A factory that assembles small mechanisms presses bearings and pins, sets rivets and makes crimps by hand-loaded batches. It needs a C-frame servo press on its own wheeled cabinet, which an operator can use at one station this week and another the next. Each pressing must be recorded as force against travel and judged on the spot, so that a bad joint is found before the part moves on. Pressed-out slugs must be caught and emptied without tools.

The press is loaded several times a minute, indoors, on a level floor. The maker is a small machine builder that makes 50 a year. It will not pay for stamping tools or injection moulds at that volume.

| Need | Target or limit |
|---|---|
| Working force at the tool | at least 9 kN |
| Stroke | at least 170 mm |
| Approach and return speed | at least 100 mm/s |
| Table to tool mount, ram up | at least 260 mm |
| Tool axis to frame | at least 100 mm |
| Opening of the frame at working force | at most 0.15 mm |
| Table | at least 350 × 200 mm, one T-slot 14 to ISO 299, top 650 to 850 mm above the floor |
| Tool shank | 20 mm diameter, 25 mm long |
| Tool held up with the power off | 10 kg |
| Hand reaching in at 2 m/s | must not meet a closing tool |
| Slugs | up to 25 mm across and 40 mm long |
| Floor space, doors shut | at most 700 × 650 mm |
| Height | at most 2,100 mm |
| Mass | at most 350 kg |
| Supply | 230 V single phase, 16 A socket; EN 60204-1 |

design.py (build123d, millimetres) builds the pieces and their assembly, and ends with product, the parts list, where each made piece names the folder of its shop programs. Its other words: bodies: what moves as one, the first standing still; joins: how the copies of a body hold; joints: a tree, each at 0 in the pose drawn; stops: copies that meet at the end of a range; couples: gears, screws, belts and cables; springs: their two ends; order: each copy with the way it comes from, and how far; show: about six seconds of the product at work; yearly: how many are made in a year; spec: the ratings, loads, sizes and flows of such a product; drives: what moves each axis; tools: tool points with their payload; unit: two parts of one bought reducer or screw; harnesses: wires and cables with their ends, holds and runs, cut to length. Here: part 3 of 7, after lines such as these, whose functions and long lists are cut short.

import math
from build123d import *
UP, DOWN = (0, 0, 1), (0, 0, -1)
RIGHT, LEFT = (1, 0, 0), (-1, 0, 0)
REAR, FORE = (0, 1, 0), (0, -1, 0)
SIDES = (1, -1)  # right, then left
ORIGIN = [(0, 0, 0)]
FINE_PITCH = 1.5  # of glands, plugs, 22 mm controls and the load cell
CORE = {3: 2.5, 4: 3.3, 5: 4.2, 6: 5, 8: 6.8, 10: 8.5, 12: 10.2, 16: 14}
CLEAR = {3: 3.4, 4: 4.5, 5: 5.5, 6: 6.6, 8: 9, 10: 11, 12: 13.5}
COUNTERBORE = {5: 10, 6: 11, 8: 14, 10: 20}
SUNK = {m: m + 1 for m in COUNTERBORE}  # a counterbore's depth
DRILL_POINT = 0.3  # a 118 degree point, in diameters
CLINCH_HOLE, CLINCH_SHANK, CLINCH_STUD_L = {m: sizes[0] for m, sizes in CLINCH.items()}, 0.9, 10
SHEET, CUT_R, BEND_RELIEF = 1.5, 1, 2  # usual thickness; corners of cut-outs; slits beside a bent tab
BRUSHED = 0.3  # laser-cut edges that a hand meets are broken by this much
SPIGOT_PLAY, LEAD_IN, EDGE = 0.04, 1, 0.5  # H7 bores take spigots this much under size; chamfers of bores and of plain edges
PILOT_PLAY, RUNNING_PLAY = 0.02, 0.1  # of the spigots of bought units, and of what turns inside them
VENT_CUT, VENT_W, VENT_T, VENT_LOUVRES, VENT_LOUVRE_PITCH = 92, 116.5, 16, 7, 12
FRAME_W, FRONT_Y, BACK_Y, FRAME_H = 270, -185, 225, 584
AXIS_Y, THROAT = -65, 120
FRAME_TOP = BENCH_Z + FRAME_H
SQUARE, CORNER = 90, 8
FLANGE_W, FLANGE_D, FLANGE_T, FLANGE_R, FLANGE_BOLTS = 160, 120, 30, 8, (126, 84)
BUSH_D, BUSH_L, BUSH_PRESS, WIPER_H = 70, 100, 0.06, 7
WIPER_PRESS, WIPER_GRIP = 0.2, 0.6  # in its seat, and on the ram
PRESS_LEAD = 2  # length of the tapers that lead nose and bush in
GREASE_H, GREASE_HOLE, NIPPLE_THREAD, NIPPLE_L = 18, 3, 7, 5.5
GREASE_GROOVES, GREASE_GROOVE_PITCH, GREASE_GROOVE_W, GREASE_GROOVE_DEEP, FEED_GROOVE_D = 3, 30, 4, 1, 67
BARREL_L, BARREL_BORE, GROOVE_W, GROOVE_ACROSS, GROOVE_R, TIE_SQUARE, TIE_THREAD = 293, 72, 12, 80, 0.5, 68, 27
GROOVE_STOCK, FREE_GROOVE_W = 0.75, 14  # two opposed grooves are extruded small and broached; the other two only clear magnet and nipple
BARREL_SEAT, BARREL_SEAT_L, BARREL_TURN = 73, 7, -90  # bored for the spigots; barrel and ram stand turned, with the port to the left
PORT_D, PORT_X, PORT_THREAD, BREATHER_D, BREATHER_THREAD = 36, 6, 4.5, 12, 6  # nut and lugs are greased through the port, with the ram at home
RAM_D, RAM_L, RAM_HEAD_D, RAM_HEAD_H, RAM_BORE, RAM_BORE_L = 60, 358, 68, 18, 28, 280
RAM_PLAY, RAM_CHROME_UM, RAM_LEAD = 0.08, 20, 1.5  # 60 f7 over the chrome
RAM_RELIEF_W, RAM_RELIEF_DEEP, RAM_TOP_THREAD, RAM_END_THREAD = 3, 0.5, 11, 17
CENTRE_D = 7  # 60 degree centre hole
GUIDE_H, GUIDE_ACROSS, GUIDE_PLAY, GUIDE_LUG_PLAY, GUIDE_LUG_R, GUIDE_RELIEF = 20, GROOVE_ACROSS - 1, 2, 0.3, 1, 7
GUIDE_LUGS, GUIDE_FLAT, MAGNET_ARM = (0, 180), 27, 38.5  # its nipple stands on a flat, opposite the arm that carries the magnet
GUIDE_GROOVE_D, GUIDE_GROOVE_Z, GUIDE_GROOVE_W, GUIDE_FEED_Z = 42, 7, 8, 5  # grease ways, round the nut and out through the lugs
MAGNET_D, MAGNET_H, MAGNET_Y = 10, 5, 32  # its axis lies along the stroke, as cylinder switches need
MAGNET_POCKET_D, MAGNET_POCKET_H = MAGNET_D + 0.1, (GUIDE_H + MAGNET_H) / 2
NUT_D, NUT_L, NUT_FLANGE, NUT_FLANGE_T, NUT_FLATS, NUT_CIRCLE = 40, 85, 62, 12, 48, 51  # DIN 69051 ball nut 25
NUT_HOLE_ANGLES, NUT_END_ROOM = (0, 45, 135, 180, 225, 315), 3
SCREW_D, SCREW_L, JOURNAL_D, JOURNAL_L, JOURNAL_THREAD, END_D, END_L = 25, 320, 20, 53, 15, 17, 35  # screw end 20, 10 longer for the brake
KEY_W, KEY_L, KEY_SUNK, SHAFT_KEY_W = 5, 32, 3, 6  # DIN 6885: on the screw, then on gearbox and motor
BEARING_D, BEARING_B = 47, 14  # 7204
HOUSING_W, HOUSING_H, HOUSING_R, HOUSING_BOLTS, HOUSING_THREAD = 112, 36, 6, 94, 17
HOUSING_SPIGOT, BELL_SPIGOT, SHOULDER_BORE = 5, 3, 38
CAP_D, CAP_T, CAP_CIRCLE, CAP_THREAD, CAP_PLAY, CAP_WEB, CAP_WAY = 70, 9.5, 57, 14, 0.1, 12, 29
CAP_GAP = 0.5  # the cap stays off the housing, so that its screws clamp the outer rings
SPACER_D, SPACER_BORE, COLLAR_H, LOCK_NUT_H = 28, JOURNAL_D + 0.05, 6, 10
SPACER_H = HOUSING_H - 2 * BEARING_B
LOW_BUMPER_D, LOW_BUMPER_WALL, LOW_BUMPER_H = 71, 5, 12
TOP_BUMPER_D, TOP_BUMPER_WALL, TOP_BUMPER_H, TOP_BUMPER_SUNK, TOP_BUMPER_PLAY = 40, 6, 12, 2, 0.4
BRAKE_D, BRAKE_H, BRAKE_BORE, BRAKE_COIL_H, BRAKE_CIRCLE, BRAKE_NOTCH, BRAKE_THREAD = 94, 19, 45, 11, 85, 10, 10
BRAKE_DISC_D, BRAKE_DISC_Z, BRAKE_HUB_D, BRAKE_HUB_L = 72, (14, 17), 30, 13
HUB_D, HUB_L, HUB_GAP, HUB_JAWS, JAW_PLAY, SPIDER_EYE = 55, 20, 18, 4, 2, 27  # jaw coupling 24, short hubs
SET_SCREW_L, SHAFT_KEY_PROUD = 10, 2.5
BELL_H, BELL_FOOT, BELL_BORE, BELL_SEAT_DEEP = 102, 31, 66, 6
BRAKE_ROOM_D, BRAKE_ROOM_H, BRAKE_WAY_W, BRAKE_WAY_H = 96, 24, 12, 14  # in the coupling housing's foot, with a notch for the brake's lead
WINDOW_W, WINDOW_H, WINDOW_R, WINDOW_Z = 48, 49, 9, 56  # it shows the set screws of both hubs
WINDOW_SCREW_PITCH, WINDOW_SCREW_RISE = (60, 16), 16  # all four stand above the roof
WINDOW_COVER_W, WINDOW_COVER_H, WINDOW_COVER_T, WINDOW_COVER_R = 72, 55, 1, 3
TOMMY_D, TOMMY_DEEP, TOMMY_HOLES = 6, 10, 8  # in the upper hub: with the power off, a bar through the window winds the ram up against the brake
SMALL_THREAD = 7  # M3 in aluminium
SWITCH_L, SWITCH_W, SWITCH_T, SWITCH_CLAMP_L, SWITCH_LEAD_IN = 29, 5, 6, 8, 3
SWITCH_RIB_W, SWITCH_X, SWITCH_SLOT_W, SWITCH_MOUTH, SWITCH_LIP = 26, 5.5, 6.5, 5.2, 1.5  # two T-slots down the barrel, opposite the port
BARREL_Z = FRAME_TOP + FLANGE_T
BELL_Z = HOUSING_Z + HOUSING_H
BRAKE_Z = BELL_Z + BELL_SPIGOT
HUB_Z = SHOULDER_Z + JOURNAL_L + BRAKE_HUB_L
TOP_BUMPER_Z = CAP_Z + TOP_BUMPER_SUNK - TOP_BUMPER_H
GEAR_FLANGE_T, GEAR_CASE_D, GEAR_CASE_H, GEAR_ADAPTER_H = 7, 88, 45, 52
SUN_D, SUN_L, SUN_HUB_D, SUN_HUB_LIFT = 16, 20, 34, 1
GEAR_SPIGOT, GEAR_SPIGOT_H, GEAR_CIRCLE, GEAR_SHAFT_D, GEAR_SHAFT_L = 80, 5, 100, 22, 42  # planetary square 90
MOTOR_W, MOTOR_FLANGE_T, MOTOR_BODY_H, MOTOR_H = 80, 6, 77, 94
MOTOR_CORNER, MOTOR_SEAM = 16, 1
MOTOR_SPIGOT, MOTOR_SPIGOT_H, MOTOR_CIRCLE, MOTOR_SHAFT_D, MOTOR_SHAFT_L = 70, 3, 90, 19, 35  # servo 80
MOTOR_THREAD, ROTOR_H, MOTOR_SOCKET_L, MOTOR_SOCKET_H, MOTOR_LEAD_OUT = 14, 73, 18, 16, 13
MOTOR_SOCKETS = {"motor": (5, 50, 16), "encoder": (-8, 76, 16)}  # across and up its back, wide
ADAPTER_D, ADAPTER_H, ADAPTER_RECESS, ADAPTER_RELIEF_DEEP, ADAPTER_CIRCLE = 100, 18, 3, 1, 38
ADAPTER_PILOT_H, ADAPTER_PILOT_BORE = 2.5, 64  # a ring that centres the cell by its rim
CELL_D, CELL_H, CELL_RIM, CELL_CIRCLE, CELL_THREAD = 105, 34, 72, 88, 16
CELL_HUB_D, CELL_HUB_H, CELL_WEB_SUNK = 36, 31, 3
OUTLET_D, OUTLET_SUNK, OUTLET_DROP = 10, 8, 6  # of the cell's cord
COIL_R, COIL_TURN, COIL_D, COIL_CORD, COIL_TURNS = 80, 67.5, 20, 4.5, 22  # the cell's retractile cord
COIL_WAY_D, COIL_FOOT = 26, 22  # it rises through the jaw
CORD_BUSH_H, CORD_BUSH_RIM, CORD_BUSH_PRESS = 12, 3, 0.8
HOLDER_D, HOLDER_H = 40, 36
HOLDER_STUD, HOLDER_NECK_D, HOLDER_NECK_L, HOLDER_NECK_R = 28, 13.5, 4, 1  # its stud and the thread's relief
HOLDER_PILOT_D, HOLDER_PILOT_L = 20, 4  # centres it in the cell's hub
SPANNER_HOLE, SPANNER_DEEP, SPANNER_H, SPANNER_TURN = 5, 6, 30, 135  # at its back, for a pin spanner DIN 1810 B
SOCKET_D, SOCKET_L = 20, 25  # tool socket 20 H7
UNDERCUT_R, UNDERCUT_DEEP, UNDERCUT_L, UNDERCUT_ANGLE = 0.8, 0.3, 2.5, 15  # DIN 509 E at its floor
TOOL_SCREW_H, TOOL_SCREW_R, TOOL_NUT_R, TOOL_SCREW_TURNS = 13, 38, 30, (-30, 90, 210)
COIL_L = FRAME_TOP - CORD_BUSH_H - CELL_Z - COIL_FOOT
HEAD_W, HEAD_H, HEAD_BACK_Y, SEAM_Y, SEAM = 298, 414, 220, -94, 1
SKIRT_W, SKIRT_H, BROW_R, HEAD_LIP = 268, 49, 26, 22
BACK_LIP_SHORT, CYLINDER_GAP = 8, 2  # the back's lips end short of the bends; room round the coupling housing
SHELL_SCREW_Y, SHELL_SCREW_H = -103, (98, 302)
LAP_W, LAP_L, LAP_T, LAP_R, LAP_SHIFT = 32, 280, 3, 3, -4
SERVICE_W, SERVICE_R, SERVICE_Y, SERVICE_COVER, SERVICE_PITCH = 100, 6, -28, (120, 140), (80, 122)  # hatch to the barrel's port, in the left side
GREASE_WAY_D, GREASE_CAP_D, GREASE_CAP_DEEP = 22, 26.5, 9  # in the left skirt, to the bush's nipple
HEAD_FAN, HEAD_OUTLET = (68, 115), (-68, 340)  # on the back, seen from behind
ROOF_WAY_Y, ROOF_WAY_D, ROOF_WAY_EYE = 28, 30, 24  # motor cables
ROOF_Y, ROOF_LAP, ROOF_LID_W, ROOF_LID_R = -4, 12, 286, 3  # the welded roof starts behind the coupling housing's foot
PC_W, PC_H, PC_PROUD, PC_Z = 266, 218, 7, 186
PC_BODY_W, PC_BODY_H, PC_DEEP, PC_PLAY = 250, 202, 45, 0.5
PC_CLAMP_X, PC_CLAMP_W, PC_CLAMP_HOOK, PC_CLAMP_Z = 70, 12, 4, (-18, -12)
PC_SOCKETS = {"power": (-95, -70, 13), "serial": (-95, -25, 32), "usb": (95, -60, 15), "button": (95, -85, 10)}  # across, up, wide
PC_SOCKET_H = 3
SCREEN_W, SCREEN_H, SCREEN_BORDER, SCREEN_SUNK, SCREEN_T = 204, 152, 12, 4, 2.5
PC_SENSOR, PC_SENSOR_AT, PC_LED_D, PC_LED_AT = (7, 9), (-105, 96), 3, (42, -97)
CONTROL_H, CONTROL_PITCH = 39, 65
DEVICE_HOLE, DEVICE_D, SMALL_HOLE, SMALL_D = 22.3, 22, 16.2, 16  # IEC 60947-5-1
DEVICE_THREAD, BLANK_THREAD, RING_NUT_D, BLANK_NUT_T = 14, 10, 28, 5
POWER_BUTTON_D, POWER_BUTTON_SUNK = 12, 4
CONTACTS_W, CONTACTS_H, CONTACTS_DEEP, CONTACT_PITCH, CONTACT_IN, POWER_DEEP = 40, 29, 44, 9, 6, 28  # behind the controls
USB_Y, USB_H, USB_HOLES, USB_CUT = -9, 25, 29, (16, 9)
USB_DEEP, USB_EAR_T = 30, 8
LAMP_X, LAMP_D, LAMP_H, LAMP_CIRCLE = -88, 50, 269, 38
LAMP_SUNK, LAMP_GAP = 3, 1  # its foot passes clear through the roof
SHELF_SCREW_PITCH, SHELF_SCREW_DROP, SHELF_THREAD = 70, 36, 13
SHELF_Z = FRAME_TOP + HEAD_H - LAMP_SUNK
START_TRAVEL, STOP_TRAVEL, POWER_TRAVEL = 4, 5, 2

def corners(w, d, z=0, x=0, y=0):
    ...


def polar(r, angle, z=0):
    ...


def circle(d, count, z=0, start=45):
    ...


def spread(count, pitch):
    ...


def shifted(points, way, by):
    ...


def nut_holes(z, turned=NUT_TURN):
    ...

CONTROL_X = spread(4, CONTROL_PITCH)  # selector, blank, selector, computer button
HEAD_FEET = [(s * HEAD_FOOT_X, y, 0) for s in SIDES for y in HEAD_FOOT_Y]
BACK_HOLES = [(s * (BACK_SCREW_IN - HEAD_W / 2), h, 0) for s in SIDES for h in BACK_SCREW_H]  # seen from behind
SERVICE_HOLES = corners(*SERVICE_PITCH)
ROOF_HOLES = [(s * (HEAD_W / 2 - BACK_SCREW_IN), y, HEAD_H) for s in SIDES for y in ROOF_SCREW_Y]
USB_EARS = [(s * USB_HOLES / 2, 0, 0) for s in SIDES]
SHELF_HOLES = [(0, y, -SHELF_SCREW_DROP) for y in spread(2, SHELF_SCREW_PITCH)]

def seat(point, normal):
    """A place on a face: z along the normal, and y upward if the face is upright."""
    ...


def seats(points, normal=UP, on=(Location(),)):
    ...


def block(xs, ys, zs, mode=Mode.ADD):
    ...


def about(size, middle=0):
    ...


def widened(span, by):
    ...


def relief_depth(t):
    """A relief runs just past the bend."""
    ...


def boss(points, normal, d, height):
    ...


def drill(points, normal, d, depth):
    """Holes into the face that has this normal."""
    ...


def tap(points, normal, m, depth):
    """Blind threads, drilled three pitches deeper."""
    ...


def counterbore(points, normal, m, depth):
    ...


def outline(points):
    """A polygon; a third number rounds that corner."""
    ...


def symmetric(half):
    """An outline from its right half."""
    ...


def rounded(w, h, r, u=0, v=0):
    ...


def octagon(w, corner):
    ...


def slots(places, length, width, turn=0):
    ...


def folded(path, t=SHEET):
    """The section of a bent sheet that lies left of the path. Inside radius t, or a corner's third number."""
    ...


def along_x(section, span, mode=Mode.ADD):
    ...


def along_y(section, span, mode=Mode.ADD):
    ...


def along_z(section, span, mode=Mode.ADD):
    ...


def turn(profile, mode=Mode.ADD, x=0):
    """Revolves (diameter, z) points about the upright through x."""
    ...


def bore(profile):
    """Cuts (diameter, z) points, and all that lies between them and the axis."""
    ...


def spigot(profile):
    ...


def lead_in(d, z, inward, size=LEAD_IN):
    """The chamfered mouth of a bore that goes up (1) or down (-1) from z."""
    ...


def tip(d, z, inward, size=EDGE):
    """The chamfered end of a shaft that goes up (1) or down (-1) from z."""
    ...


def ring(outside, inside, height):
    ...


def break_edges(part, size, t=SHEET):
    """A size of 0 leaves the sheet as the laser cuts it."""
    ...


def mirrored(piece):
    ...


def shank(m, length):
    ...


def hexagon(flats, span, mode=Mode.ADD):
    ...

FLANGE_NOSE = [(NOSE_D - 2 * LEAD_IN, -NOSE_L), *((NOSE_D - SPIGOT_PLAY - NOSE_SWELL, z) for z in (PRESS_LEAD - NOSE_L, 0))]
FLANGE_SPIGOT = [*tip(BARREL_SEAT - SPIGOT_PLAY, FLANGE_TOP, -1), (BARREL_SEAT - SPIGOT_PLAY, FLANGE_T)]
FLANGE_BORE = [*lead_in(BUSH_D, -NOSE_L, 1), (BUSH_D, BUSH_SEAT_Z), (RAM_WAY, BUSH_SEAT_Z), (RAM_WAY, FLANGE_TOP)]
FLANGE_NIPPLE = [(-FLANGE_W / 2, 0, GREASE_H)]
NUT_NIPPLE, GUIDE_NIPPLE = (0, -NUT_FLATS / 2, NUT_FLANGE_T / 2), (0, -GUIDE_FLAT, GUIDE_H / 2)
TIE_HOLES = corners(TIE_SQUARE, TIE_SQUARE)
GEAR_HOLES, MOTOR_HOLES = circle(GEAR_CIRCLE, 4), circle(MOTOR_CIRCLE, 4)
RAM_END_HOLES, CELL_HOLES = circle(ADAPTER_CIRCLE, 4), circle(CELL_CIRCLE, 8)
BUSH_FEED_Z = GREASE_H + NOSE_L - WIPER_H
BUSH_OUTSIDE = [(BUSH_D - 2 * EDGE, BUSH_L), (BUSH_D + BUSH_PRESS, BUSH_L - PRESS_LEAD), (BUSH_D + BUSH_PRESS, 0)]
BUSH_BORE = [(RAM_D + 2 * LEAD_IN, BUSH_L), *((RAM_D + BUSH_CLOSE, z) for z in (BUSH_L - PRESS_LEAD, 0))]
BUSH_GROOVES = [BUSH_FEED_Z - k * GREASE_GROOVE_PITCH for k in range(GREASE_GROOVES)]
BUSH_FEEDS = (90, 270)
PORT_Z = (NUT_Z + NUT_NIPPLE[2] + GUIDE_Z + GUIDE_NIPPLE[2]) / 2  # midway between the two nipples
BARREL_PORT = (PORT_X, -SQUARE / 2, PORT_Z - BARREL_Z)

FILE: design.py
BARREL_BREATHER = (-SQUARE / 2, 0, TOP_BUMPER_Z - BARREL_Z)

RAM_NECK_Z, NUT_SEAT_L = RAM_L - RAM_HEAD_H, NUT_L - NUT_FLANGE_T - GUIDE_H + NUT_END_ROOM
RAM_ROD = [(RAM_D - RAM_LEAD, 0), (RAM_D - RAM_PLAY, RAM_LEAD), (RAM_D - RAM_PLAY, RAM_NECK_Z)]
RAM_HEAD = [*tip(RAM_HEAD_D, RAM_L, -1), (RAM_HEAD_D, RAM_NECK_Z)]
RAM_SEAT = [*lead_in(NUT_D, RAM_L, -1, EDGE), (NUT_D, RAM_L - NUT_SEAT_L)]

GUIDE_MAGNET = [(0, MAGNET_Y, GUIDE_H)]
GUIDE_FEEDS = [([polar(GUIDE_ACROSS / 2, angle, GUIDE_FEED_Z)], polar(1, angle)) for angle in GUIDE_LUGS]

HOUSING_TOP = HOUSING_H + BELL_SPIGOT
HOUSING_FOOT = [*tip(BARREL_SEAT - SPIGOT_PLAY, -HOUSING_SPIGOT, 1), (BARREL_SEAT - SPIGOT_PLAY, 0)]
HOUSING_HEAD = [*tip(BRAKE_ROOM_D - SPIGOT_PLAY, HOUSING_TOP, -1), (BRAKE_ROOM_D - SPIGOT_PLAY, HOUSING_H)]
HOUSING_BORE = [*lead_in(BEARING_D, -HOUSING_SPIGOT, 1), (BEARING_D, 2 * BEARING_B), (SHOULDER_BORE, 2 * BEARING_B), (SHOULDER_BORE, HOUSING_TOP)]
HOUSING_HOLES, CAP_HOLES = corners(HOUSING_BOLTS, HOUSING_BOLTS), circle(CAP_CIRCLE, 4, start=0)
BRAKE_HOLES = circle(BRAKE_CIRCLE, 4, start=15)

CAP_TOP = CAP_T + CAP_GAP + HOUSING_SPIGOT
CAP_OUTSIDE = [*tip(BEARING_D - CAP_PLAY, CAP_TOP, -1), (BEARING_D - CAP_PLAY, CAP_T), (CAP_D, CAP_T), (CAP_D, 0)]
CAP_BORE = [(SHOULDER_BORE, CAP_TOP), (SHOULDER_BORE, CAP_WEB), (CAP_WAY, CAP_WEB), (CAP_WAY, 0)]
CAP_RECESS = [(TOP_BUMPER_D + TOP_BUMPER_PLAY, z) for z in (0, TOP_BUMPER_SUNK)]

BELL_FOOT_BORE = [*lead_in(BRAKE_ROOM_D, 0, 1, EDGE), (BRAKE_ROOM_D, BRAKE_ROOM_H), (BELL_BORE, BRAKE_ROOM_H), (BELL_BORE, BELL_H)]
BELL_SEAT = [*lead_in(GEAR_SPIGOT, BELL_H, -1, EDGE), (GEAR_SPIGOT, BELL_H - BELL_SEAT_DEEP)]
WINDOW_HOLES = corners(*WINDOW_SCREW_PITCH, y=WINDOW_SCREW_RISE)
WINDOW_SCREWS = [(SQUARE / 2, y, WINDOW_Z + z) for y, z, _ in WINDOW_HOLES]
SHELF_SCREWS = [(-HOUSING_W / 2, y, SHELF_Z - BELL_Z + z) for _, y, z in SHELF_HOLES]

ADAPTER_RIM = [*tip(ADAPTER_D, ADAPTER_H, -1, LEAD_IN), (ADAPTER_D, 0)]
ADAPTER_SEAT = [(RAM_D, ADAPTER_H), (RAM_D, ADAPTER_H - ADAPTER_RECESS)]
ADAPTER_PILOT = [*tip(CELL_RIM - PILOT_PLAY, -ADAPTER_PILOT_H, 1), (CELL_RIM - PILOT_PLAY, 0)]
ADAPTER_RELIEF = [(ADAPTER_PILOT_BORE, z) for z in (-ADAPTER_PILOT_H, ADAPTER_RELIEF_DEEP)]  # only the cell's rim bears

HOLDER_TOP, HOLDER_NECK_Z = HOLDER_H + HOLDER_STUD, HOLDER_H + HOLDER_PILOT_L
HOLDER_THREAD = [*tip(CELL_THREAD, HOLDER_TOP, -1, 0.8 * FINE_PITCH), (CELL_THREAD, HOLDER_NECK_Z),
                 *tip(HOLDER_PILOT_D - PILOT_PLAY, HOLDER_NECK_Z, -1), (HOLDER_PILOT_D - PILOT_PLAY, HOLDER_H)]
HOLDER_NECK = [(CELL_THREAD, HOLDER_NECK_Z), *((HOLDER_NECK_D, HOLDER_NECK_Z + h, HOLDER_NECK_R) for h in (0, HOLDER_NECK_L)),
               (CELL_THREAD, HOLDER_NECK_Z + HOLDER_NECK_L)]
HOLDER_SPANNER = ([polar(HOLDER_D / 2, SPANNER_TURN, SPANNER_H)], polar(1, SPANNER_TURN))


def socket_undercut(d=SOCKET_D):
    """The wheel's run-out: a ramp from this diameter, and a rounded corner at the floor."""
    wide, slope = SOCKET_D + 2 * UNDERCUT_DEEP, 2 * math.tan(math.radians(UNDERCUT_ANGLE))
    return [*((across, SOCKET_L - UNDERCUT_L + (across - SOCKET_D) / slope) for across in (d, wide)), (wide, SOCKET_L, UNDERCUT_R)]


def groove(inner, outer, z, width):
    turn([(inner, z - width / 2), (outer, z - width / 2), (outer, z + width / 2), (inner, z + width / 2)], Mode.SUBTRACT)


def make_foot_flange():  # its nose centres the cylinder in the jaw and carries the bush
    with BuildPart() as part:
        along_z(rounded(FLANGE_W, FLANGE_D, FLANGE_R), (0, FLANGE_T))
        spigot(FLANGE_NOSE)
        spigot(FLANGE_SPIGOT)
        bore(FLANGE_BORE)
        drill(corners(*FLANGE_BOLTS), DOWN, CLEAR[10], FLANGE_T)
        counterbore(TIE_HOLES, DOWN, 8, FLANGE_T)
        drill(FLANGE_NIPPLE, LEFT, CORE[6], FLANGE_W / 2)  # grease way to the bush
        drill(FLANGE_NIPPLE, LEFT, 6, NIPPLE_THREAD)
    return part.part


def make_ram_bush():  # grease runs round its back and through two holes to the top groove; the lower ones store it
    with BuildPart() as part:
        spigot(BUSH_OUTSIDE)
        bore(BUSH_BORE)
        for z in BUSH_GROOVES:
            groove(0, RAM_D + 2 * GREASE_GROOVE_DEEP, z, GREASE_GROOVE_W)
        groove(FEED_GROOVE_D, BUSH_D + 1, BUSH_FEED_Z, GREASE_GROOVE_W)
        for angle in BUSH_FEEDS:
            drill([polar(BUSH_D / 2, angle, BUSH_FEED_Z)], polar(1, angle), GREASE_HOLE, BUSH_D / 2)
    return part.part


def make_wiper():
    lip, rim = RAM_D - WIPER_GRIP, BUSH_D + WIPER_PRESS
    with BuildPart() as part:
        turn([(lip, 0), (RAM_D + 2, 0), (RAM_D + 5, 2), (rim, 2), (rim, WIPER_H), (RAM_D + 3, WIPER_H), (lip, 1.5)])
    return part.part


def guide_grooves(stock=0):
    """Two opposed grooves keep the ram from turning."""
    return rounded(GROOVE_ACROSS - 2 * stock, GROOVE_W - 2 * stock, GROOVE_R)


def barrel_way(stock=0):
    grooves = guide_grooves(stock)
    with BuildSketch() as sketch:
        Circle(BARREL_BORE / 2)
        RectangleRounded(FREE_GROOVE_W, GROOVE_ACROSS, GROOVE_R)
        add(grooves)
    return sketch.sketch


def barrel_outline():
    """The position switches drop into the rib's two slots, and are set along them."""
    back, body = SQUARE / 2, octagon(SQUARE, CORNER)
    with BuildSketch() as sketch:
        add(body)
        with Locations((0, back)):
            RectangleRounded(SWITCH_RIB_W, 2 * SWITCH_T, CUT_R)
        with Locations(*[(s * SWITCH_X, back) for s in SIDES]):
            RectangleRounded(SWITCH_SLOT_W, SWITCH_T - SWITCH_LIP, GROOVE_R, align=(Align.CENTER, Align.MIN), mode=Mode.SUBTRACT)
            Rectangle(SWITCH_MOUTH, SWITCH_T, align=(Align.CENTER, Align.MIN), mode=Mode.SUBTRACT)
    return sketch.sketch


def make_barrel():
    section, way = barrel_outline(), barrel_way()
    with BuildPart() as part:
        along_z(section, (0, BARREL_L))
        along_z(way, (0, BARREL_L), Mode.SUBTRACT)
        for z, inward in ((0, 1), (BARREL_L, -1)):
            bore([*lead_in(BARREL_SEAT, z, inward, EDGE), (BARREL_SEAT, z + inward * BARREL_SEAT_L)])
        tap(TIE_HOLES, DOWN, 8, TIE_THREAD)
        tap(shifted(TIE_HOLES, UP, BARREL_L), UP, 8, TIE_THREAD)
        drill([BARREL_PORT], FORE, PORT_D, SQUARE / 2)
        drill([BARREL_BREATHER], LEFT, BREATHER_D, SQUARE / 2)
    return part.part


def make_port_plug():
    with BuildPart() as part:
        shank(PORT_D, PORT_THREAD)
        spigot([(PORT_D + 4, 0), (PORT_D + 4, 3, 1)])
        block(about(PORT_D + 4), about(1.6), (1.4, 3), Mode.SUBTRACT)
    return part.part


def make_breather():  # the ram draws air in and drives it out through this
    with BuildPart() as part:
        shank(BREATHER_D, BREATHER_THREAD)
        hexagon(17, (0, 4))
        turn([(0, 4), (16, 4), (16, 8, 1.5), (0, 8)])
        drill([(0, 0, -BREATHER_THREAD)], DOWN, 7, 13)
        with PolarLocations(6, 4):
            with Locations((0, 0, 5.2)):
                Box(6, 4, 2, mode=Mode.SUBTRACT)
    return part.part


def make_ram():  # hollow for the screw, closed below
    with BuildPart() as part:
        spigot(RAM_ROD)
        spigot(RAM_HEAD)
        groove(RAM_D - 2 * RAM_RELIEF_DEEP, RAM_D, RAM_NECK_Z - RAM_RELIEF_W / 2, RAM_RELIEF_W)  # the wheel runs out here
        bore(RAM_SEAT)
        drill([(0, 0, RAM_L)], UP, RAM_BORE, RAM_BORE_L)
        turn([(0, 0), (CENTRE_D, 0), (0, CENTRE_D * math.cos(math.radians(30)))], Mode.SUBTRACT)
        tap(nut_holes(RAM_L), UP, 6, RAM_TOP_THREAD)
        tap(RAM_END_HOLES, DOWN, 8, RAM_END_THREAD)
    return part.part


def guide_outline():
    """Two lugs, the magnet's arm and a flat; the reliefs beside them also let the air past."""
    lug = GROOVE_W - GUIDE_LUG_PLAY
    with BuildSketch() as sketch:
        Circle((BARREL_BORE - GUIDE_PLAY) / 2)
        with PolarLocations(GROOVE_ACROSS / 2, 4):
            with GridLocations(0, lug + GUIDE_RELIEF, 1, 2):
                SlotCenterToCenter(GROOVE_ACROSS - BARREL_BORE + 2 * GUIDE_PLAY, GUIDE_RELIEF, mode=Mode.SUBTRACT)
        RectangleRounded(GUIDE_ACROSS, lug, GUIDE_LUG_R)
        RectangleRounded(lug, 2 * MAGNET_ARM, GUIDE_LUG_R)
        with Locations((0, -GUIDE_FLAT)):
            Rectangle(GROOVE_ACROSS, GROOVE_ACROSS, align=(Align.CENTER, Align.MAX), mode=Mode.SUBTRACT)
    return sketch.sketch


def make_guide_block():  # sits on the nut's body, and slides with its lugs in the barrel; its nipple feeds each lug
    section = guide_outline()
    with BuildPart() as part:
        along_z(section, (0, GUIDE_H))
        bore([*lead_in(NUT_D, GUIDE_H, -1, EDGE), (NUT_D, 0)])
        drill(nut_holes(0), DOWN, CLEAR[6], GUIDE_H)
        drill(GUIDE_MAGNET, UP, MAGNET_POCKET_D, MAGNET_POCKET_H)
        groove(0, GUIDE_GROOVE_D, GUIDE_GROOVE_Z, GUIDE_GROOVE_W)
        drill([GUIDE_NIPPLE], FORE, 6, GUIDE_FLAT)
        for feed in GUIDE_FEEDS:
            drill(*feed, GREASE_HOLE, GUIDE_ACROSS / 2)
    return part.part


def make_ball_screw():  # z = 0 is its shoulder
    top = JOURNAL_L + END_L
    with BuildPart() as part:
        turn([(0, -SCREW_L), (SCREW_D - 3, -SCREW_L), (SCREW_D, 1.5 - SCREW_L), (SCREW_D, 0), (JOURNAL_D, 0), (JOURNAL_D, JOURNAL_L),
              (END_D, JOURNAL_L), (END_D, top - 1), (END_D - 2, top), (0, top)])
        along_x(slots([(0, JOURNAL_L + END_L / 2)], KEY_L, KEY_W, 90), (END_D / 2 - KEY_SUNK, END_D / 2), Mode.SUBTRACT)
    return part.part

def make_ball_nut():  # z = 0 is the flange's seat
    with BuildPart() as part:
        boss(ORIGIN, UP, NUT_FLANGE, NUT_FLANGE_T)
        block(about(NUT_FLANGE), about(NUT_FLATS), (0, NUT_FLANGE_T), Mode.INTERSECT)
        boss(ORIGIN, DOWN, NUT_D - PILOT_PLAY, NUT_L - NUT_FLANGE_T)
        drill([(0, 0, NUT_FLANGE_T)], UP, SCREW_D, NUT_L)
        drill(nut_holes(0, turned=0), DOWN, CLEAR[6], NUT_FLANGE_T)
        drill([NUT_NIPPLE], FORE, 6, NIPPLE_THREAD)
        drill([NUT_NIPPLE], FORE, GREASE_HOLE, NUT_FLATS / 2)  # to the ball track
    return part.part


def make_key():  # DIN 6885 A 5 x 5 x 32
    with BuildPart() as part:
        along_x(slots([(0, 0)], KEY_L, KEY_W, 90), (0, KEY_W))
    return part.part


def make_bearing_outer_ring():  # its thick face lies on z = 0, and a seal at each face keeps the grease in
    with BuildPart() as part:
        turn([(37, 0), (BEARING_D, 0, 1), (BEARING_D, BEARING_B, 0.6), (42, BEARING_B), (42, 6), (37, 2.5)])
        for lip, seat_d, (low, high) in ((26, 37, (0.5, 1.5)), (30, 42, (BEARING_B - 1.5, BEARING_B - 0.5))):
            turn([(lip + RUNNING_PLAY, low), (seat_d, low), (seat_d, high), (lip + RUNNING_PLAY, high)])
    return part.part


def make_bearing_inner_ring():  # with its balls and cage
    with BuildPart() as part:
        turn([(JOURNAL_D, 0, 0.6), (26, 0), (26, 3), (36.5, 3), (41.9, 6.5), (41.9, 8), (37, 11.5), (30, 11.5), (30, BEARING_B),
              (JOURNAL_D, BEARING_B, 1)])
    return part.part


def make_bearing_housing():  # the press force bears on its shoulder
    with BuildPart() as part:
        along_z(rounded(HOUSING_W, HOUSING_W, HOUSING_R), (0, HOUSING_H))
        spigot(HOUSING_FOOT)
        spigot(HOUSING_HEAD)
        bore(HOUSING_BORE)
        drill(TIE_HOLES, DOWN, CLEAR[8], HOUSING_H)
        drill(shifted(TIE_HOLES, UP, HOUSING_TOP), UP, COUNTERBORE[8], BELL_SPIGOT + SUNK[8])
        tap(shifted(BRAKE_HOLES, UP, HOUSING_TOP), UP, 4, BRAKE_THREAD)
        tap(shifted(HOUSING_HOLES, UP, HOUSING_H), UP, 6, HOUSING_THREAD)
        tap(shifted(CAP_HOLES, DOWN, HOUSING_SPIGOT), DOWN, 5, CAP_THREAD)
    return part.part


def make_bearing_cap():  # draws the two outer rings together, face to face
    with BuildPart() as part:
        spigot(CAP_OUTSIDE)
        bore(CAP_BORE)
        bore(CAP_RECESS)
        counterbore(CAP_HOLES, DOWN, 5, CAP_T)
    return part.part


def make_thrust_collar():
    return ring(SPACER_D, SPACER_BORE, COLLAR_H)


def make_bearing_spacer():
    return ring(SPACER_D, SPACER_BORE, SPACER_H)


def make_upper_bumper():
    return ring(TOP_BUMPER_D, TOP_BUMPER_D - 2 * TOP_BUMPER_WALL, TOP_BUMPER_H)


def make_lower_bumper():
    return ring(LOW_BUMPER_D, LOW_BUMPER_D - 2 * LOW_BUMPER_WALL, LOW_BUMPER_H)


def make_lock_nut():  # M20 x 1
    with BuildPart() as part:
        turn([(JOURNAL_D, 0), (27, 0), (32, 2.5), (32, LOCK_NUT_H), (JOURNAL_D, LOCK_NUT_H)])
        with PolarLocations(16, 3, 60):
            Box(4, 4, 2 * LOCK_NUT_H, mode=Mode.SUBTRACT)
    return part.part


def make_brake_body():
    low, high = widened(BRAKE_DISC_Z, RUNNING_PLAY)
    with BuildPart() as part:
        boss(ORIGIN, UP, BRAKE_D, BRAKE_H)
        drill(ORIGIN, DOWN, BRAKE_BORE, BRAKE_H)
        bore([(BRAKE_DISC_D + 1, low), (BRAKE_DISC_D + 1, high)])
        drill(BRAKE_HOLES, DOWN, CLEAR[4], BRAKE_COIL_H)
        drill(shifted(BRAKE_HOLES, UP, BRAKE_H), UP, BRAKE_NOTCH, BRAKE_H - BRAKE_COIL_H)
    return part.part


def make_brake_disc():  # keyed to the screw below the coupling, so it holds the ram even with the motor off
    top = HUB_Z - BRAKE_Z
    with BuildPart() as part:
        boss([(0, 0, top)], DOWN, BRAKE_HUB_D, BRAKE_HUB_L)
        spigot([(BRAKE_DISC_D, z) for z in BRAKE_DISC_Z])
        drill(ORIGIN, DOWN, END_D, top)
        block((0, END_D / 2 + KEY_W / 2), about(KEY_W), (0, top), Mode.SUBTRACT)
    return part.part


def jaws(count, start, inside):
    """Sectors of the coupling: the jaws of both hubs and the spider's teeth share the turn evenly."""
    width = 90 / HUB_JAWS
    with BuildSketch() as sketch:
        with PolarLocations(0, count, start):
            Polygon((0, 0), polar(HUB_D, -width / 2)[:2], polar(HUB_D, width / 2)[:2], align=None)
        Circle(HUB_D / 2, mode=Mode.INTERSECT)
        Circle(inside / 2, mode=Mode.SUBTRACT)
    return sketch.sketch


def make_coupling_hub(shaft, key, start, tommy_holes=0):  # keyway and set screw toward +x
    with BuildPart() as part:
        turn([(shaft, 0), (HUB_D, 0), (HUB_D, HUB_L), (shaft, HUB_L)])
        along_z(jaws(HUB_JAWS, start, SPIDER_EYE + 11), (HUB_L, HUB_L + HUB_GAP - JAW_PLAY))
        block((0, shaft / 2 + key / 2), about(key), (0, HUB_L), Mode.SUBTRACT)
        drill([(HUB_D / 2, 0, HUB_L / 2)], RIGHT, 5, HUB_D / 2)
        for k in range(tommy_holes):
            angle = 360 * (k + 0.5) / tommy_holes
            drill([polar(HUB_D / 2, angle, HUB_L / 2)], polar(1, angle), TOMMY_D, TOMMY_DEEP)
    return part.part


def make_coupling_spider():
    with BuildPart() as part:
        along_z(jaws(2 * HUB_JAWS, 90 / HUB_JAWS, SPIDER_EYE + 2), (JAW_PLAY, HUB_GAP - JAW_PLAY))
        turn([(SPIDER_EYE, 0), (SPIDER_EYE + 10, 0), (SPIDER_EYE + 10, HUB_GAP), (SPIDER_EYE, HUB_GAP)])
    return part.part


def make_coupling_housing():
    with BuildPart() as part:
        along_z(octagon(SQUARE, CORNER), (0, BELL_H))
        along_z(rounded(HOUSING_W, HOUSING_W, HOUSING_R), (0, BELL_FOOT))
        bore(BELL_FOOT_BORE)
        bore(BELL_SEAT)
        along_x(rounded(WINDOW_W, WINDOW_H, WINDOW_R, v=WINDOW_Z), (0, SQUARE / 2), Mode.SUBTRACT)
        block(about(BRAKE_WAY_W), (0, HOUSING_W / 2), (0, BRAKE_WAY_H), Mode.SUBTRACT)
        drill(HOUSING_HOLES, DOWN, CLEAR[6], BELL_FOOT)
        tap(shifted(GEAR_HOLES, UP, BELL_H), UP, 6, HOUSING_THREAD)
        tap(WINDOW_SCREWS, RIGHT, 3, SMALL_THREAD)
        tap(SHELF_SCREWS, LEFT, 6, SHELF_THREAD)
    return part.part


def make_coupling_cover():
    with BuildPart() as part:
        along_z(rounded(WINDOW_COVER_W, WINDOW_COVER_H, WINDOW_COVER_R, v=(WINDOW_COVER_H - WINDOW_H) / 2), (0, WINDOW_COVER_T))
        drill(WINDOW_HOLES, DOWN, CLEAR[3], WINDOW_COVER_T)
    return part.part


def make_position_switch():  # its own screw spreads a clip in the slot's mouth
    clip = (SWITCH_L - SWITCH_CLAMP_L) / 2
    with BuildPart() as part:
        block(about(SWITCH_W), about(SWITCH_L), (0, SWITCH_T))
        block(about(SWITCH_MOUTH), about(SWITCH_CLAMP_L, clip), (0, SWITCH_T))
        drill([(0, clip, SWITCH_T)], UP, 3, 1)
    return part.part


def make_gearbox_case():
    with BuildPart() as part:
        along_z(octagon(SQUARE, CORNER), (0, GEAR_FLANGE_T))
        turn([(0, -GEAR_SPIGOT_H), (GEAR_SPIGOT - PILOT_PLAY, -GEAR_SPIGOT_H), (GEAR_SPIGOT - PILOT_PLAY, GEAR_FLANGE_T), (GEAR_CASE_D - 4, GEAR_FLANGE_T),
              (GEAR_CASE_D - 4, 20), (GEAR_CASE_D, 30), (GEAR_CASE_D, GEAR_CASE_H), (0, GEAR_CASE_H)])
        drill(GEAR_HOLES, DOWN, CLEAR[6], GEAR_FLANGE_T)
        drill([(0, 0, GEAR_CASE_H)], UP, GEAR_SHAFT_D + RUNNING_PLAY, GEAR_CASE_H + GEAR_SPIGOT_H)
    return part.part


def make_gearbox_adapter():
    high = GEAR_ADAPTER_H
    with BuildPart() as part:
        turn([(0, 0), (SQUARE, 0), (SQUARE, 15), (MOTOR_W, 17), (MOTOR_W, high / 2), (0, high / 2)])
        drill(circle(MOTOR_W + 2, 8, high / 2, 22.5), UP, 12, high / 2 - 17)  # pockets of its tie screws
        along_z(octagon(MOTOR_W + 1, 8), (high / 2, high))
        drill([(0, 0, high)], UP, MOTOR_SPIGOT, MOTOR_SPIGOT_H + 1)
        drill([(0, 0, high)], UP, SUN_HUB_D + RUNNING_PLAY, high)
        drill(shifted(MOTOR_HOLES, UP, high), UP, 6, MOTOR_THREAD)
        drill([((MOTOR_W + 1) / 2, 14, high - 13)], RIGHT, 13, 2)  # plug over the clamp screw
    return part.part


def make_gearbox_shaft():
    with BuildPart() as part:
        turn([(0, -GEAR_SHAFT_L), (GEAR_SHAFT_D - 2, -GEAR_SHAFT_L), (GEAR_SHAFT_D, 1 - GEAR_SHAFT_L), (GEAR_SHAFT_D, GEAR_CASE_H), (0, GEAR_CASE_H)])
        along_x(slots([(0, 16 - GEAR_SHAFT_L)], 28, SHAFT_KEY_W, 90), (0, GEAR_SHAFT_D / 2 + SHAFT_KEY_PROUD))
        drill([(0, 0, GEAR_CASE_H)], UP, SUN_D + 2 * RUNNING_PLAY, SUN_L)  # the sun runs inside the carrier
    return part.part


def make_gearbox_hub():
    high = GEAR_ADAPTER_H
    with BuildPart() as part:
        boss(ORIGIN, UP, SUN_HUB_D, high - 6)
        boss(ORIGIN, DOWN, SUN_D, SUN_L)
        drill([(0, 0, high)], UP, MOTOR_SHAFT_D, MOTOR_SHAFT_L + 1)
        block((0, MOTOR_SHAFT_D / 2 + 2.8), about(SHAFT_KEY_W), (high - MOTOR_SHAFT_L, high), Mode.SUBTRACT)
    return part.part


def make_motor_case():
    with BuildPart() as part:
        along_z(octagon(MOTOR_W, MOTOR_CORNER), (0, MOTOR_BODY_H))
        along_z(octagon(MOTOR_W - 3 * MOTOR_SEAM, MOTOR_CORNER), (MOTOR_BODY_H, MOTOR_BODY_H + MOTOR_SEAM))  # seam
        along_z(octagon(MOTOR_W - MOTOR_SEAM, MOTOR_CORNER), (MOTOR_BODY_H + MOTOR_SEAM, MOTOR_H))  # encoder cover
        chamfer(part.edges().group_by(Axis.Z)[-1], 1.5)
        drill(MOTOR_HOLES, DOWN, 12, MOTOR_H)  # room for the screws
        along_z(octagon(MOTOR_W, 8), (0, MOTOR_FLANGE_T))
        boss(ORIGIN, DOWN, MOTOR_SPIGOT - PILOT_PLAY, MOTOR_SPIGOT_H)
        drill(MOTOR_HOLES, DOWN, CLEAR[6], MOTOR_FLANGE_T)
        drill([(0, 0, -MOTOR_SPIGOT_H)], DOWN, MOTOR_SHAFT_D + RUNNING_PLAY, ROTOR_H + MOTOR_SPIGOT_H)
        for x, z, wide in MOTOR_SOCKETS.values():
            block(about(wide, x), (MOTOR_W / 2 - 2, MOTOR_W / 2 + MOTOR_SOCKET_L), about(MOTOR_SOCKET_H, z))
    return part.part


def make_motor_shaft():
    with BuildPart() as part:
        turn([(0, -MOTOR_SHAFT_L), (MOTOR_SHAFT_D - 1.5, -MOTOR_SHAFT_L), (MOTOR_SHAFT_D, 1 - MOTOR_SHAFT_L),
              (MOTOR_SHAFT_D, ROTOR_H), (0, ROTOR_H)])
        along_x(slots([(0, 15 - MOTOR_SHAFT_L)], 25, SHAFT_KEY_W, 90), (0, MOTOR_SHAFT_D / 2 + SHAFT_KEY_PROUD))
    return part.part


def make_cell_flange():
    with BuildPart() as part:
        spigot(ADAPTER_RIM)
        spigot(ADAPTER_PILOT)
        bore(ADAPTER_SEAT)
        bore(ADAPTER_RELIEF)
        counterbore(RAM_END_HOLES, DOWN, 8, ADAPTER_H)
        drill(CELL_HOLES, DOWN, 6, ADAPTER_H)
    return part.part


def make_load_cell():
    with BuildPart() as part:
        spigot(tip(CELL_D, 0, 1, LEAD_IN) + tip(CELL_D, CELL_H, -1, LEAD_IN)[::-1])
        bore([*lead_in(CELL_RIM, CELL_H, -1, EDGE), (CELL_RIM, CELL_HUB_H), (CELL_THREAD, CELL_HUB_H), (CELL_THREAD, 0)])
        bore([*lead_in(HOLDER_PILOT_D, 0, 1, EDGE), (HOLDER_PILOT_D, HOLDER_PILOT_L + 1)])
        groove(CELL_HUB_D, CELL_RIM, 0, 2 * CELL_WEB_SUNK)
        counterbore(CELL_HOLES, DOWN, 6, CELL_H)
        drill([polar(CELL_D / 2, COIL_TURN, COIL_FOOT - OUTLET_DROP)], polar(1, COIL_TURN), OUTLET_D, OUTLET_SUNK)  # for its cord
    return part.part


def make_cell_elbow():
    """The cord's outlet; its origin lies under the coil, and the cell toward -x."""
    with BuildPart() as part:
        turn([(0, 0), (COIL_D, 0), (COIL_D, -13, 6), (0, -13)])
        boss([(0, 0, -OUTLET_DROP)], LEFT, OUTLET_D, COIL_R - CELL_D / 2 + OUTLET_SUNK)
    return part.part


def make_coiled_cord():
    rise = COIL_L - COIL_CORD
    with BuildPart() as part:
        with BuildLine() as path:
            Helix(rise / COIL_TURNS, rise, (COIL_D - COIL_CORD) / 2, center=(0, 0, COIL_CORD / 2))
        with BuildSketch(Plane(path.line @ 0, z_dir=path.line % 0)):
            Circle(COIL_CORD / 2)
        sweep(is_frenet=True)
    return part.part


def make_cord_bush(hole, cord):  # squeezed by its hole, it closes on the cord
    rim, plug = hole + 2, hole + CORD_BUSH_PRESS
    with BuildPart() as part:
        spigot([(rim, CORD_BUSH_RIM), (rim, 0), (plug, 0), (plug, PRESS_LEAD - CORD_BUSH_H), (hole - 2 * LEAD_IN, -CORD_BUSH_H)])
        bore([(cord, CORD_BUSH_RIM), (cord, -CORD_BUSH_H)])
    return part.part


def make_tool_holder():
    with BuildPart() as spanner_hole:
        turn([(0, 1), (SPANNER_HOLE, 1), (SPANNER_HOLE, -SPANNER_DEEP), (0, -SPANNER_DEEP - DRILL_POINT * SPANNER_HOLE)])
    with BuildPart() as part:
        spigot([*tip(HOLDER_D, 0, 1, LEAD_IN), (HOLDER_D, HOLDER_H)])
        spigot(HOLDER_THREAD)
        turn(HOLDER_NECK, Mode.SUBTRACT)
        bore(lead_in(SOCKET_D, 0, 1) + socket_undercut())
        with Locations(*seats(*HOLDER_SPANNER)):
            add(spanner_hole.part, mode=Mode.SUBTRACT)
        for angle in TOOL_SCREW_TURNS:
            drill([polar(HOLDER_D / 2, angle, TOOL_SCREW_H)], polar(1, angle), 5, HOLDER_D / 2)
    return part.part


# ================================================================ head; its sheets have their origin on the frame's top
def head_wall():
    """A side's outer face, from the frame up to the roof: the skirt, the step and the wall."""
    return [(SKIRT_W / 2, 0), (SKIRT_W / 2, SKIRT_H), (HEAD_W / 2, SKIRT_H), (HEAD_W / 2, HEAD_H)]


def head_outline(top_r=None):
    a, b, c, d = head_wall()
    half = [a, (*b, SHEET), (*c, 2 * SHEET), (*d, top_r) if top_r else d]
    return symmetric(half)


def head_side(edge):
    half, end = HEAD_W / 2, HEAD_BACK_Y - SHEET
    lip = (SKIRT_H + BACK_LIP_SHORT, HEAD_H - BACK_LIP_SHORT)
    with BuildPart() as part:
        along_y(folded([(SKIRT_W / 2 - HEAD_LIP, 0), *head_wall(), (half - HEAD_LIP, HEAD_H)]), (SEAM_Y, end))
        block((half - SHEET, half), (end - relief_depth(SHEET), end), widened(lip, BEND_RELIEF), Mode.SUBTRACT)
        along_z(folded([(half, end - HEAD_LIP), (half, end), (half - HEAD_LIP, end)]), lip)
        break_edges(part, edge)
        drill([p for p in HEAD_FEET if p[0] > 0], DOWN, CLEAR[5], SHEET)
        drill([(x, end, h) for x, h, _ in BACK_HOLES if x > 0], REAR, CLINCH_HOLE[3], SHEET)
        drill([p for p in ROOF_HOLES if p[0] > 0], UP, CLINCH_HOLE[3], SHEET)
    return part.part


def make_right_head_side(edge=BRUSHED):
    side = head_side(edge)
    with BuildPart() as part:
        add(side)
        along_x(rounded(*USB_CUT, CUT_R, USB_Y, USB_H), (SKIRT_W / 2 - SHEET, SKIRT_W / 2), Mode.SUBTRACT)
        drill([(SKIRT_W / 2, USB_Y + y, USB_H) for y, _, _ in USB_EARS], RIGHT, CLEAR[3], SHEET)
    return part.part


SERVICE_AT = seat((-HEAD_W / 2, SERVICE_Y, PORT_Z - FRAME_TOP), LEFT)


def make_left_head_side(edge=BRUSHED):
    side = mirrored(head_side(edge))
    with BuildPart() as part:
        add(side)
        extrude(Plane(SERVICE_AT) * rounded(SERVICE_W, SERVICE_W, SERVICE_R), SHEET, dir=RIGHT, mode=Mode.SUBTRACT)
        drill([place.position for place in seats(SERVICE_HOLES, UP, [SERVICE_AT])], LEFT, CLINCH_HOLE[3], SHEET)
        drill([(-SKIRT_W / 2, AXIS_Y, GREASE_H)], LEFT, GREASE_WAY_D, SHEET)
    return part.part


def make_service_cover(edge=BRUSHED):
    with BuildPart() as part:
        along_z(rounded(*SERVICE_COVER, SERVICE_R), (-SHEET, 0))
        break_edges(part, edge)
        drill(SERVICE_HOLES, UP, CLEAR[3], SHEET)
    return part.part


def make_grease_cap():
    neck = GREASE_WAY_D - RUNNING_PLAY
    with BuildPart() as part:
        spigot([(GREASE_CAP_D, 1.5, 1), (GREASE_CAP_D, 0), (neck, 0), (neck, -SHEET), (neck + 1, -2 * SHEET), (neck - 1, -GREASE_CAP_DEEP)])
        drill(ORIGIN, UP, neck - 2.5, GREASE_CAP_DEEP)
        with PolarLocations(neck / 2, 6):
            Box(6, 2, GREASE_CAP_DEEP, align=(Align.CENTER, Align.CENTER, Align.MAX), mode=Mode.SUBTRACT)  # slits between its fingers
    return part.part


def cylinder_notch():
    along_z(octagon(SQUARE + 2 * CYLINDER_GAP, CORNER).moved(Pos(0, AXIS_Y)), about(2 * SHEET, HEAD_H), Mode.SUBTRACT)


def make_head_roof():
    with BuildPart() as part:
        block(about(HEAD_W - 2 * HEAD_LIP), (ROOF_Y, HEAD_BACK_Y - SHEET), (HEAD_H - SHEET, HEAD_H))
        drill([(0, ROOF_WAY_Y, HEAD_H)], UP, ROOF_WAY_D, SHEET)
    return part.part


def make_roof_lid(edge=BRUSHED):  # with this and the front shell off, coupling housing and brake lift out, and the head stays wired
    rear = ROOF_Y + ROOF_LAP
    with BuildPart() as part:
        along_z(rounded(ROOF_LID_W, rear - SEAM_Y, ROOF_LID_R, v=(rear + SEAM_Y) / 2), (HEAD_H, HEAD_H + SHEET))
        cylinder_notch()
        drill([(LAMP_X, AXIS_Y, HEAD_H)], DOWN, LAMP_D + 2 * LAMP_GAP, SHEET)
        break_edges(part, edge)
        drill(ROOF_HOLES, DOWN, CLEAR[3], SHEET)
    return part.part


def make_head_lap():  # spot welded behind the seam
    with BuildPart() as part:
        along_z(rounded(LAP_W, LAP_L, LAP_R, LAP_SHIFT), (-LAP_T, 0))
        drill([(SHELL_SCREW_Y - SEAM_Y, h - sum(SHELL_SCREW_H) / 2, 0) for h in SHELL_SCREW_H], UP, CLINCH_HOLE[6], LAP_T)
    return part.part


def make_head_back(edge=BRUSHED):  # the fan blows filtered air in below, which leaves by a filter above and by every gap
    with BuildPart() as part:
        along_z(head_outline(2 * SHEET), (-SHEET, 0))
        break_edges(part, edge)
        drill(BACK_HOLES, UP, CLEAR[3], SHEET)
        for place in (HEAD_FAN, HEAD_OUTLET):
            along_z(rounded(VENT_CUT, VENT_CUT, CUT_R, *place), (-SHEET, 0), Mode.SUBTRACT)
    return part.part


def make_head_face(edge=BRUSHED):
    with BuildPart() as part:
        along_x(folded([(SEAM_Y - SEAM, HEAD_H), (FRONT_Y, HEAD_H, BROW_R - SHEET), (FRONT_Y, SEAM)]), about(HEAD_W))
        along_y(head_outline(), (FRONT_Y, SEAM_Y), Mode.INTERSECT)
        cylinder_notch()
        break_edges(part, edge)
        along_y(rounded(PC_BODY_W + PC_PLAY, PC_BODY_H + PC_PLAY, CUT_R, v=PC_Z), (FRONT_Y, FRONT_Y + SHEET), Mode.SUBTRACT)
        drill([(x, FRONT_Y, CONTROL_H) for x in CONTROL_X[:3]], FORE, DEVICE_HOLE, SHEET)
        drill([(CONTROL_X[3], FRONT_Y, CONTROL_H)], FORE, SMALL_HOLE, SHEET)
    return part.part


def make_right_head_cheek(edge=BRUSHED):
    front, rear, top = FRONT_Y + SHEET, SEAM_Y - SEAM, HEAD_H - SHEET
    with BuildPart() as part:
        along_y(folded(head_wall()), (front, rear))
        along_x(outline([(front, SEAM), (rear, SEAM), (rear, top), (front, top, BROW_R - SHEET)]), (0, HEAD_W), Mode.INTERSECT)
        break_edges(part, edge)
        drill([(HEAD_W / 2, SHELL_SCREW_Y, h) for h in SHELL_SCREW_H], RIGHT, CLEAR[6], SHEET)
    return part.part


def make_left_head_cheek(edge=BRUSHED):
    return mirrored(make_right_head_cheek(edge))


def make_panel_pc():
    with BuildPart() as part:
        along_z(rounded(PC_W, PC_H, 6), (0, PC_PROUD))
        chamfer(part.edges().group_by(Axis.Z)[-1], 1.5)
        along_z(rounded(SCREEN_W + 2 * SCREEN_BORDER, SCREEN_H + 2 * SCREEN_BORDER, 2), (PC_PROUD - 0.6, PC_PROUD), Mode.SUBTRACT)
        block(about(SCREEN_W + 2), about(SCREEN_H + 2), (PC_PROUD - SCREEN_SUNK, PC_PROUD), Mode.SUBTRACT)
        along_z(rounded(*PC_SENSOR, CUT_R, *PC_SENSOR_AT), (PC_PROUD - 1, PC_PROUD), Mode.SUBTRACT)  # light sensor's window
        drill([(*PC_LED_AT, PC_PROUD)], UP, PC_LED_D, 1)  # power lamp
        along_z(rounded(PC_BODY_W, PC_BODY_H, 3), (-PC_DEEP, 0))
        for x, y, _ in corners(2 * PC_CLAMP_X, PC_BODY_H):  # slots for the clamps
            block(about(PC_CLAMP_W + 2 * RUNNING_PLAY, x), about(2 * PC_CLAMP_HOOK, y), PC_CLAMP_Z, Mode.SUBTRACT)
        for x, y, wide in PC_SOCKETS.values():
            block(about(wide, x), about(11, y), (-PC_DEEP - PC_SOCKET_H, -PC_DEEP))
    return part.part


def make_screen():
    with BuildPart() as part:
        block(about(SCREEN_W), about(SCREEN_H), (PC_PROUD - SCREEN_SUNK, PC_PROUD - SCREEN_SUNK + SCREEN_T))
    return part.part


def make_pc_clamp():  # hooks into the computer's side, and its screw bears on the sheet
    with BuildPart() as part:
        block(about(PC_CLAMP_W), (-PC_CLAMP_HOOK, 10), PC_CLAMP_Z)
        boss([(0, 6, -SHEET)], DOWN, 4, 24)
    return part.part


def make_contact_block():
    """The ring nut and contacts behind a 22 mm control."""
    with BuildPart() as part:
        boss([(0, 0, -SHEET)], DOWN, RING_NUT_D, DEVICE_THREAD)
        along_z(rounded(CONTACTS_W, CONTACTS_H, 2), (-CONTACTS_DEEP, -DEVICE_THREAD))
        drill(ORIGIN, UP, DEVICE_D, DEVICE_THREAD + 1)
        drill([(x, -CONTACTS_H / 2, CONTACT_IN - CONTACTS_DEEP) for x in spread(4, CONTACT_PITCH)], FORE, 4, 6)  # wire entries
        drill([(x, -8, -CONTACTS_DEEP) for x in spread(4, CONTACT_PITCH)], DOWN, 6, 3)  # their screws
    return part.part


def make_selector_collar():
    with BuildPart() as part:
        boss(ORIGIN, DOWN, DEVICE_D, DEVICE_THREAD)
        turn([(0, 0), (30, 0), (30, 9, 2), (25.2, 9), (25.2, 2), (0, 2)])
    return part.part


def make_selector_knob():
    with BuildPart() as part:
        turn([(0, 2), (25, 2), (25, 9.2), (27, 9.2), (26, 15, 2), (0, 15)])
        along_x(outline([(-13, 12), (17, 12), (17, 24, 3), (-13, 26, 4)]), about(7))
    return part.part


def make_blanking_plug():
    with BuildPart() as part:
        boss(ORIGIN, DOWN, DEVICE_D, BLANK_THREAD)
        spigot([(29, 0), (29, 3.5, 1.5)])
    return part.part


def make_power_collar():
    with BuildPart() as part:
        spigot([(SMALL_D, -POWER_DEEP), (SMALL_D, 0), (19, 0), (17, 2)])
        bore([(POWER_BUTTON_D + 2 * RUNNING_PLAY, z) for z in (2, -POWER_BUTTON_SUNK - POWER_TRAVEL)])
    return part.part

def make_power_button():
    with BuildPart() as part:
        spigot([(POWER_BUTTON_D, -POWER_BUTTON_SUNK), (POWER_BUTTON_D, 2, 0.6)])
    return part.part


def make_usb_socket():
    with BuildPart() as part:
        along_z(slots([(0, 0)], USB_HOLES + 10, 11), (-SHEET - USB_EAR_T, -SHEET))
        block(about(18), about(11), (-USB_DEEP, -SHEET))
        block(*(about(size - 1) for size in USB_CUT), (-SHEET, 0))
        block(about(12.5), about(5.2), (-9, 0), Mode.SUBTRACT)  # USB type A
        drill(shifted(USB_EARS, DOWN, SHEET), UP, 3, USB_EAR_T)
    return part.part
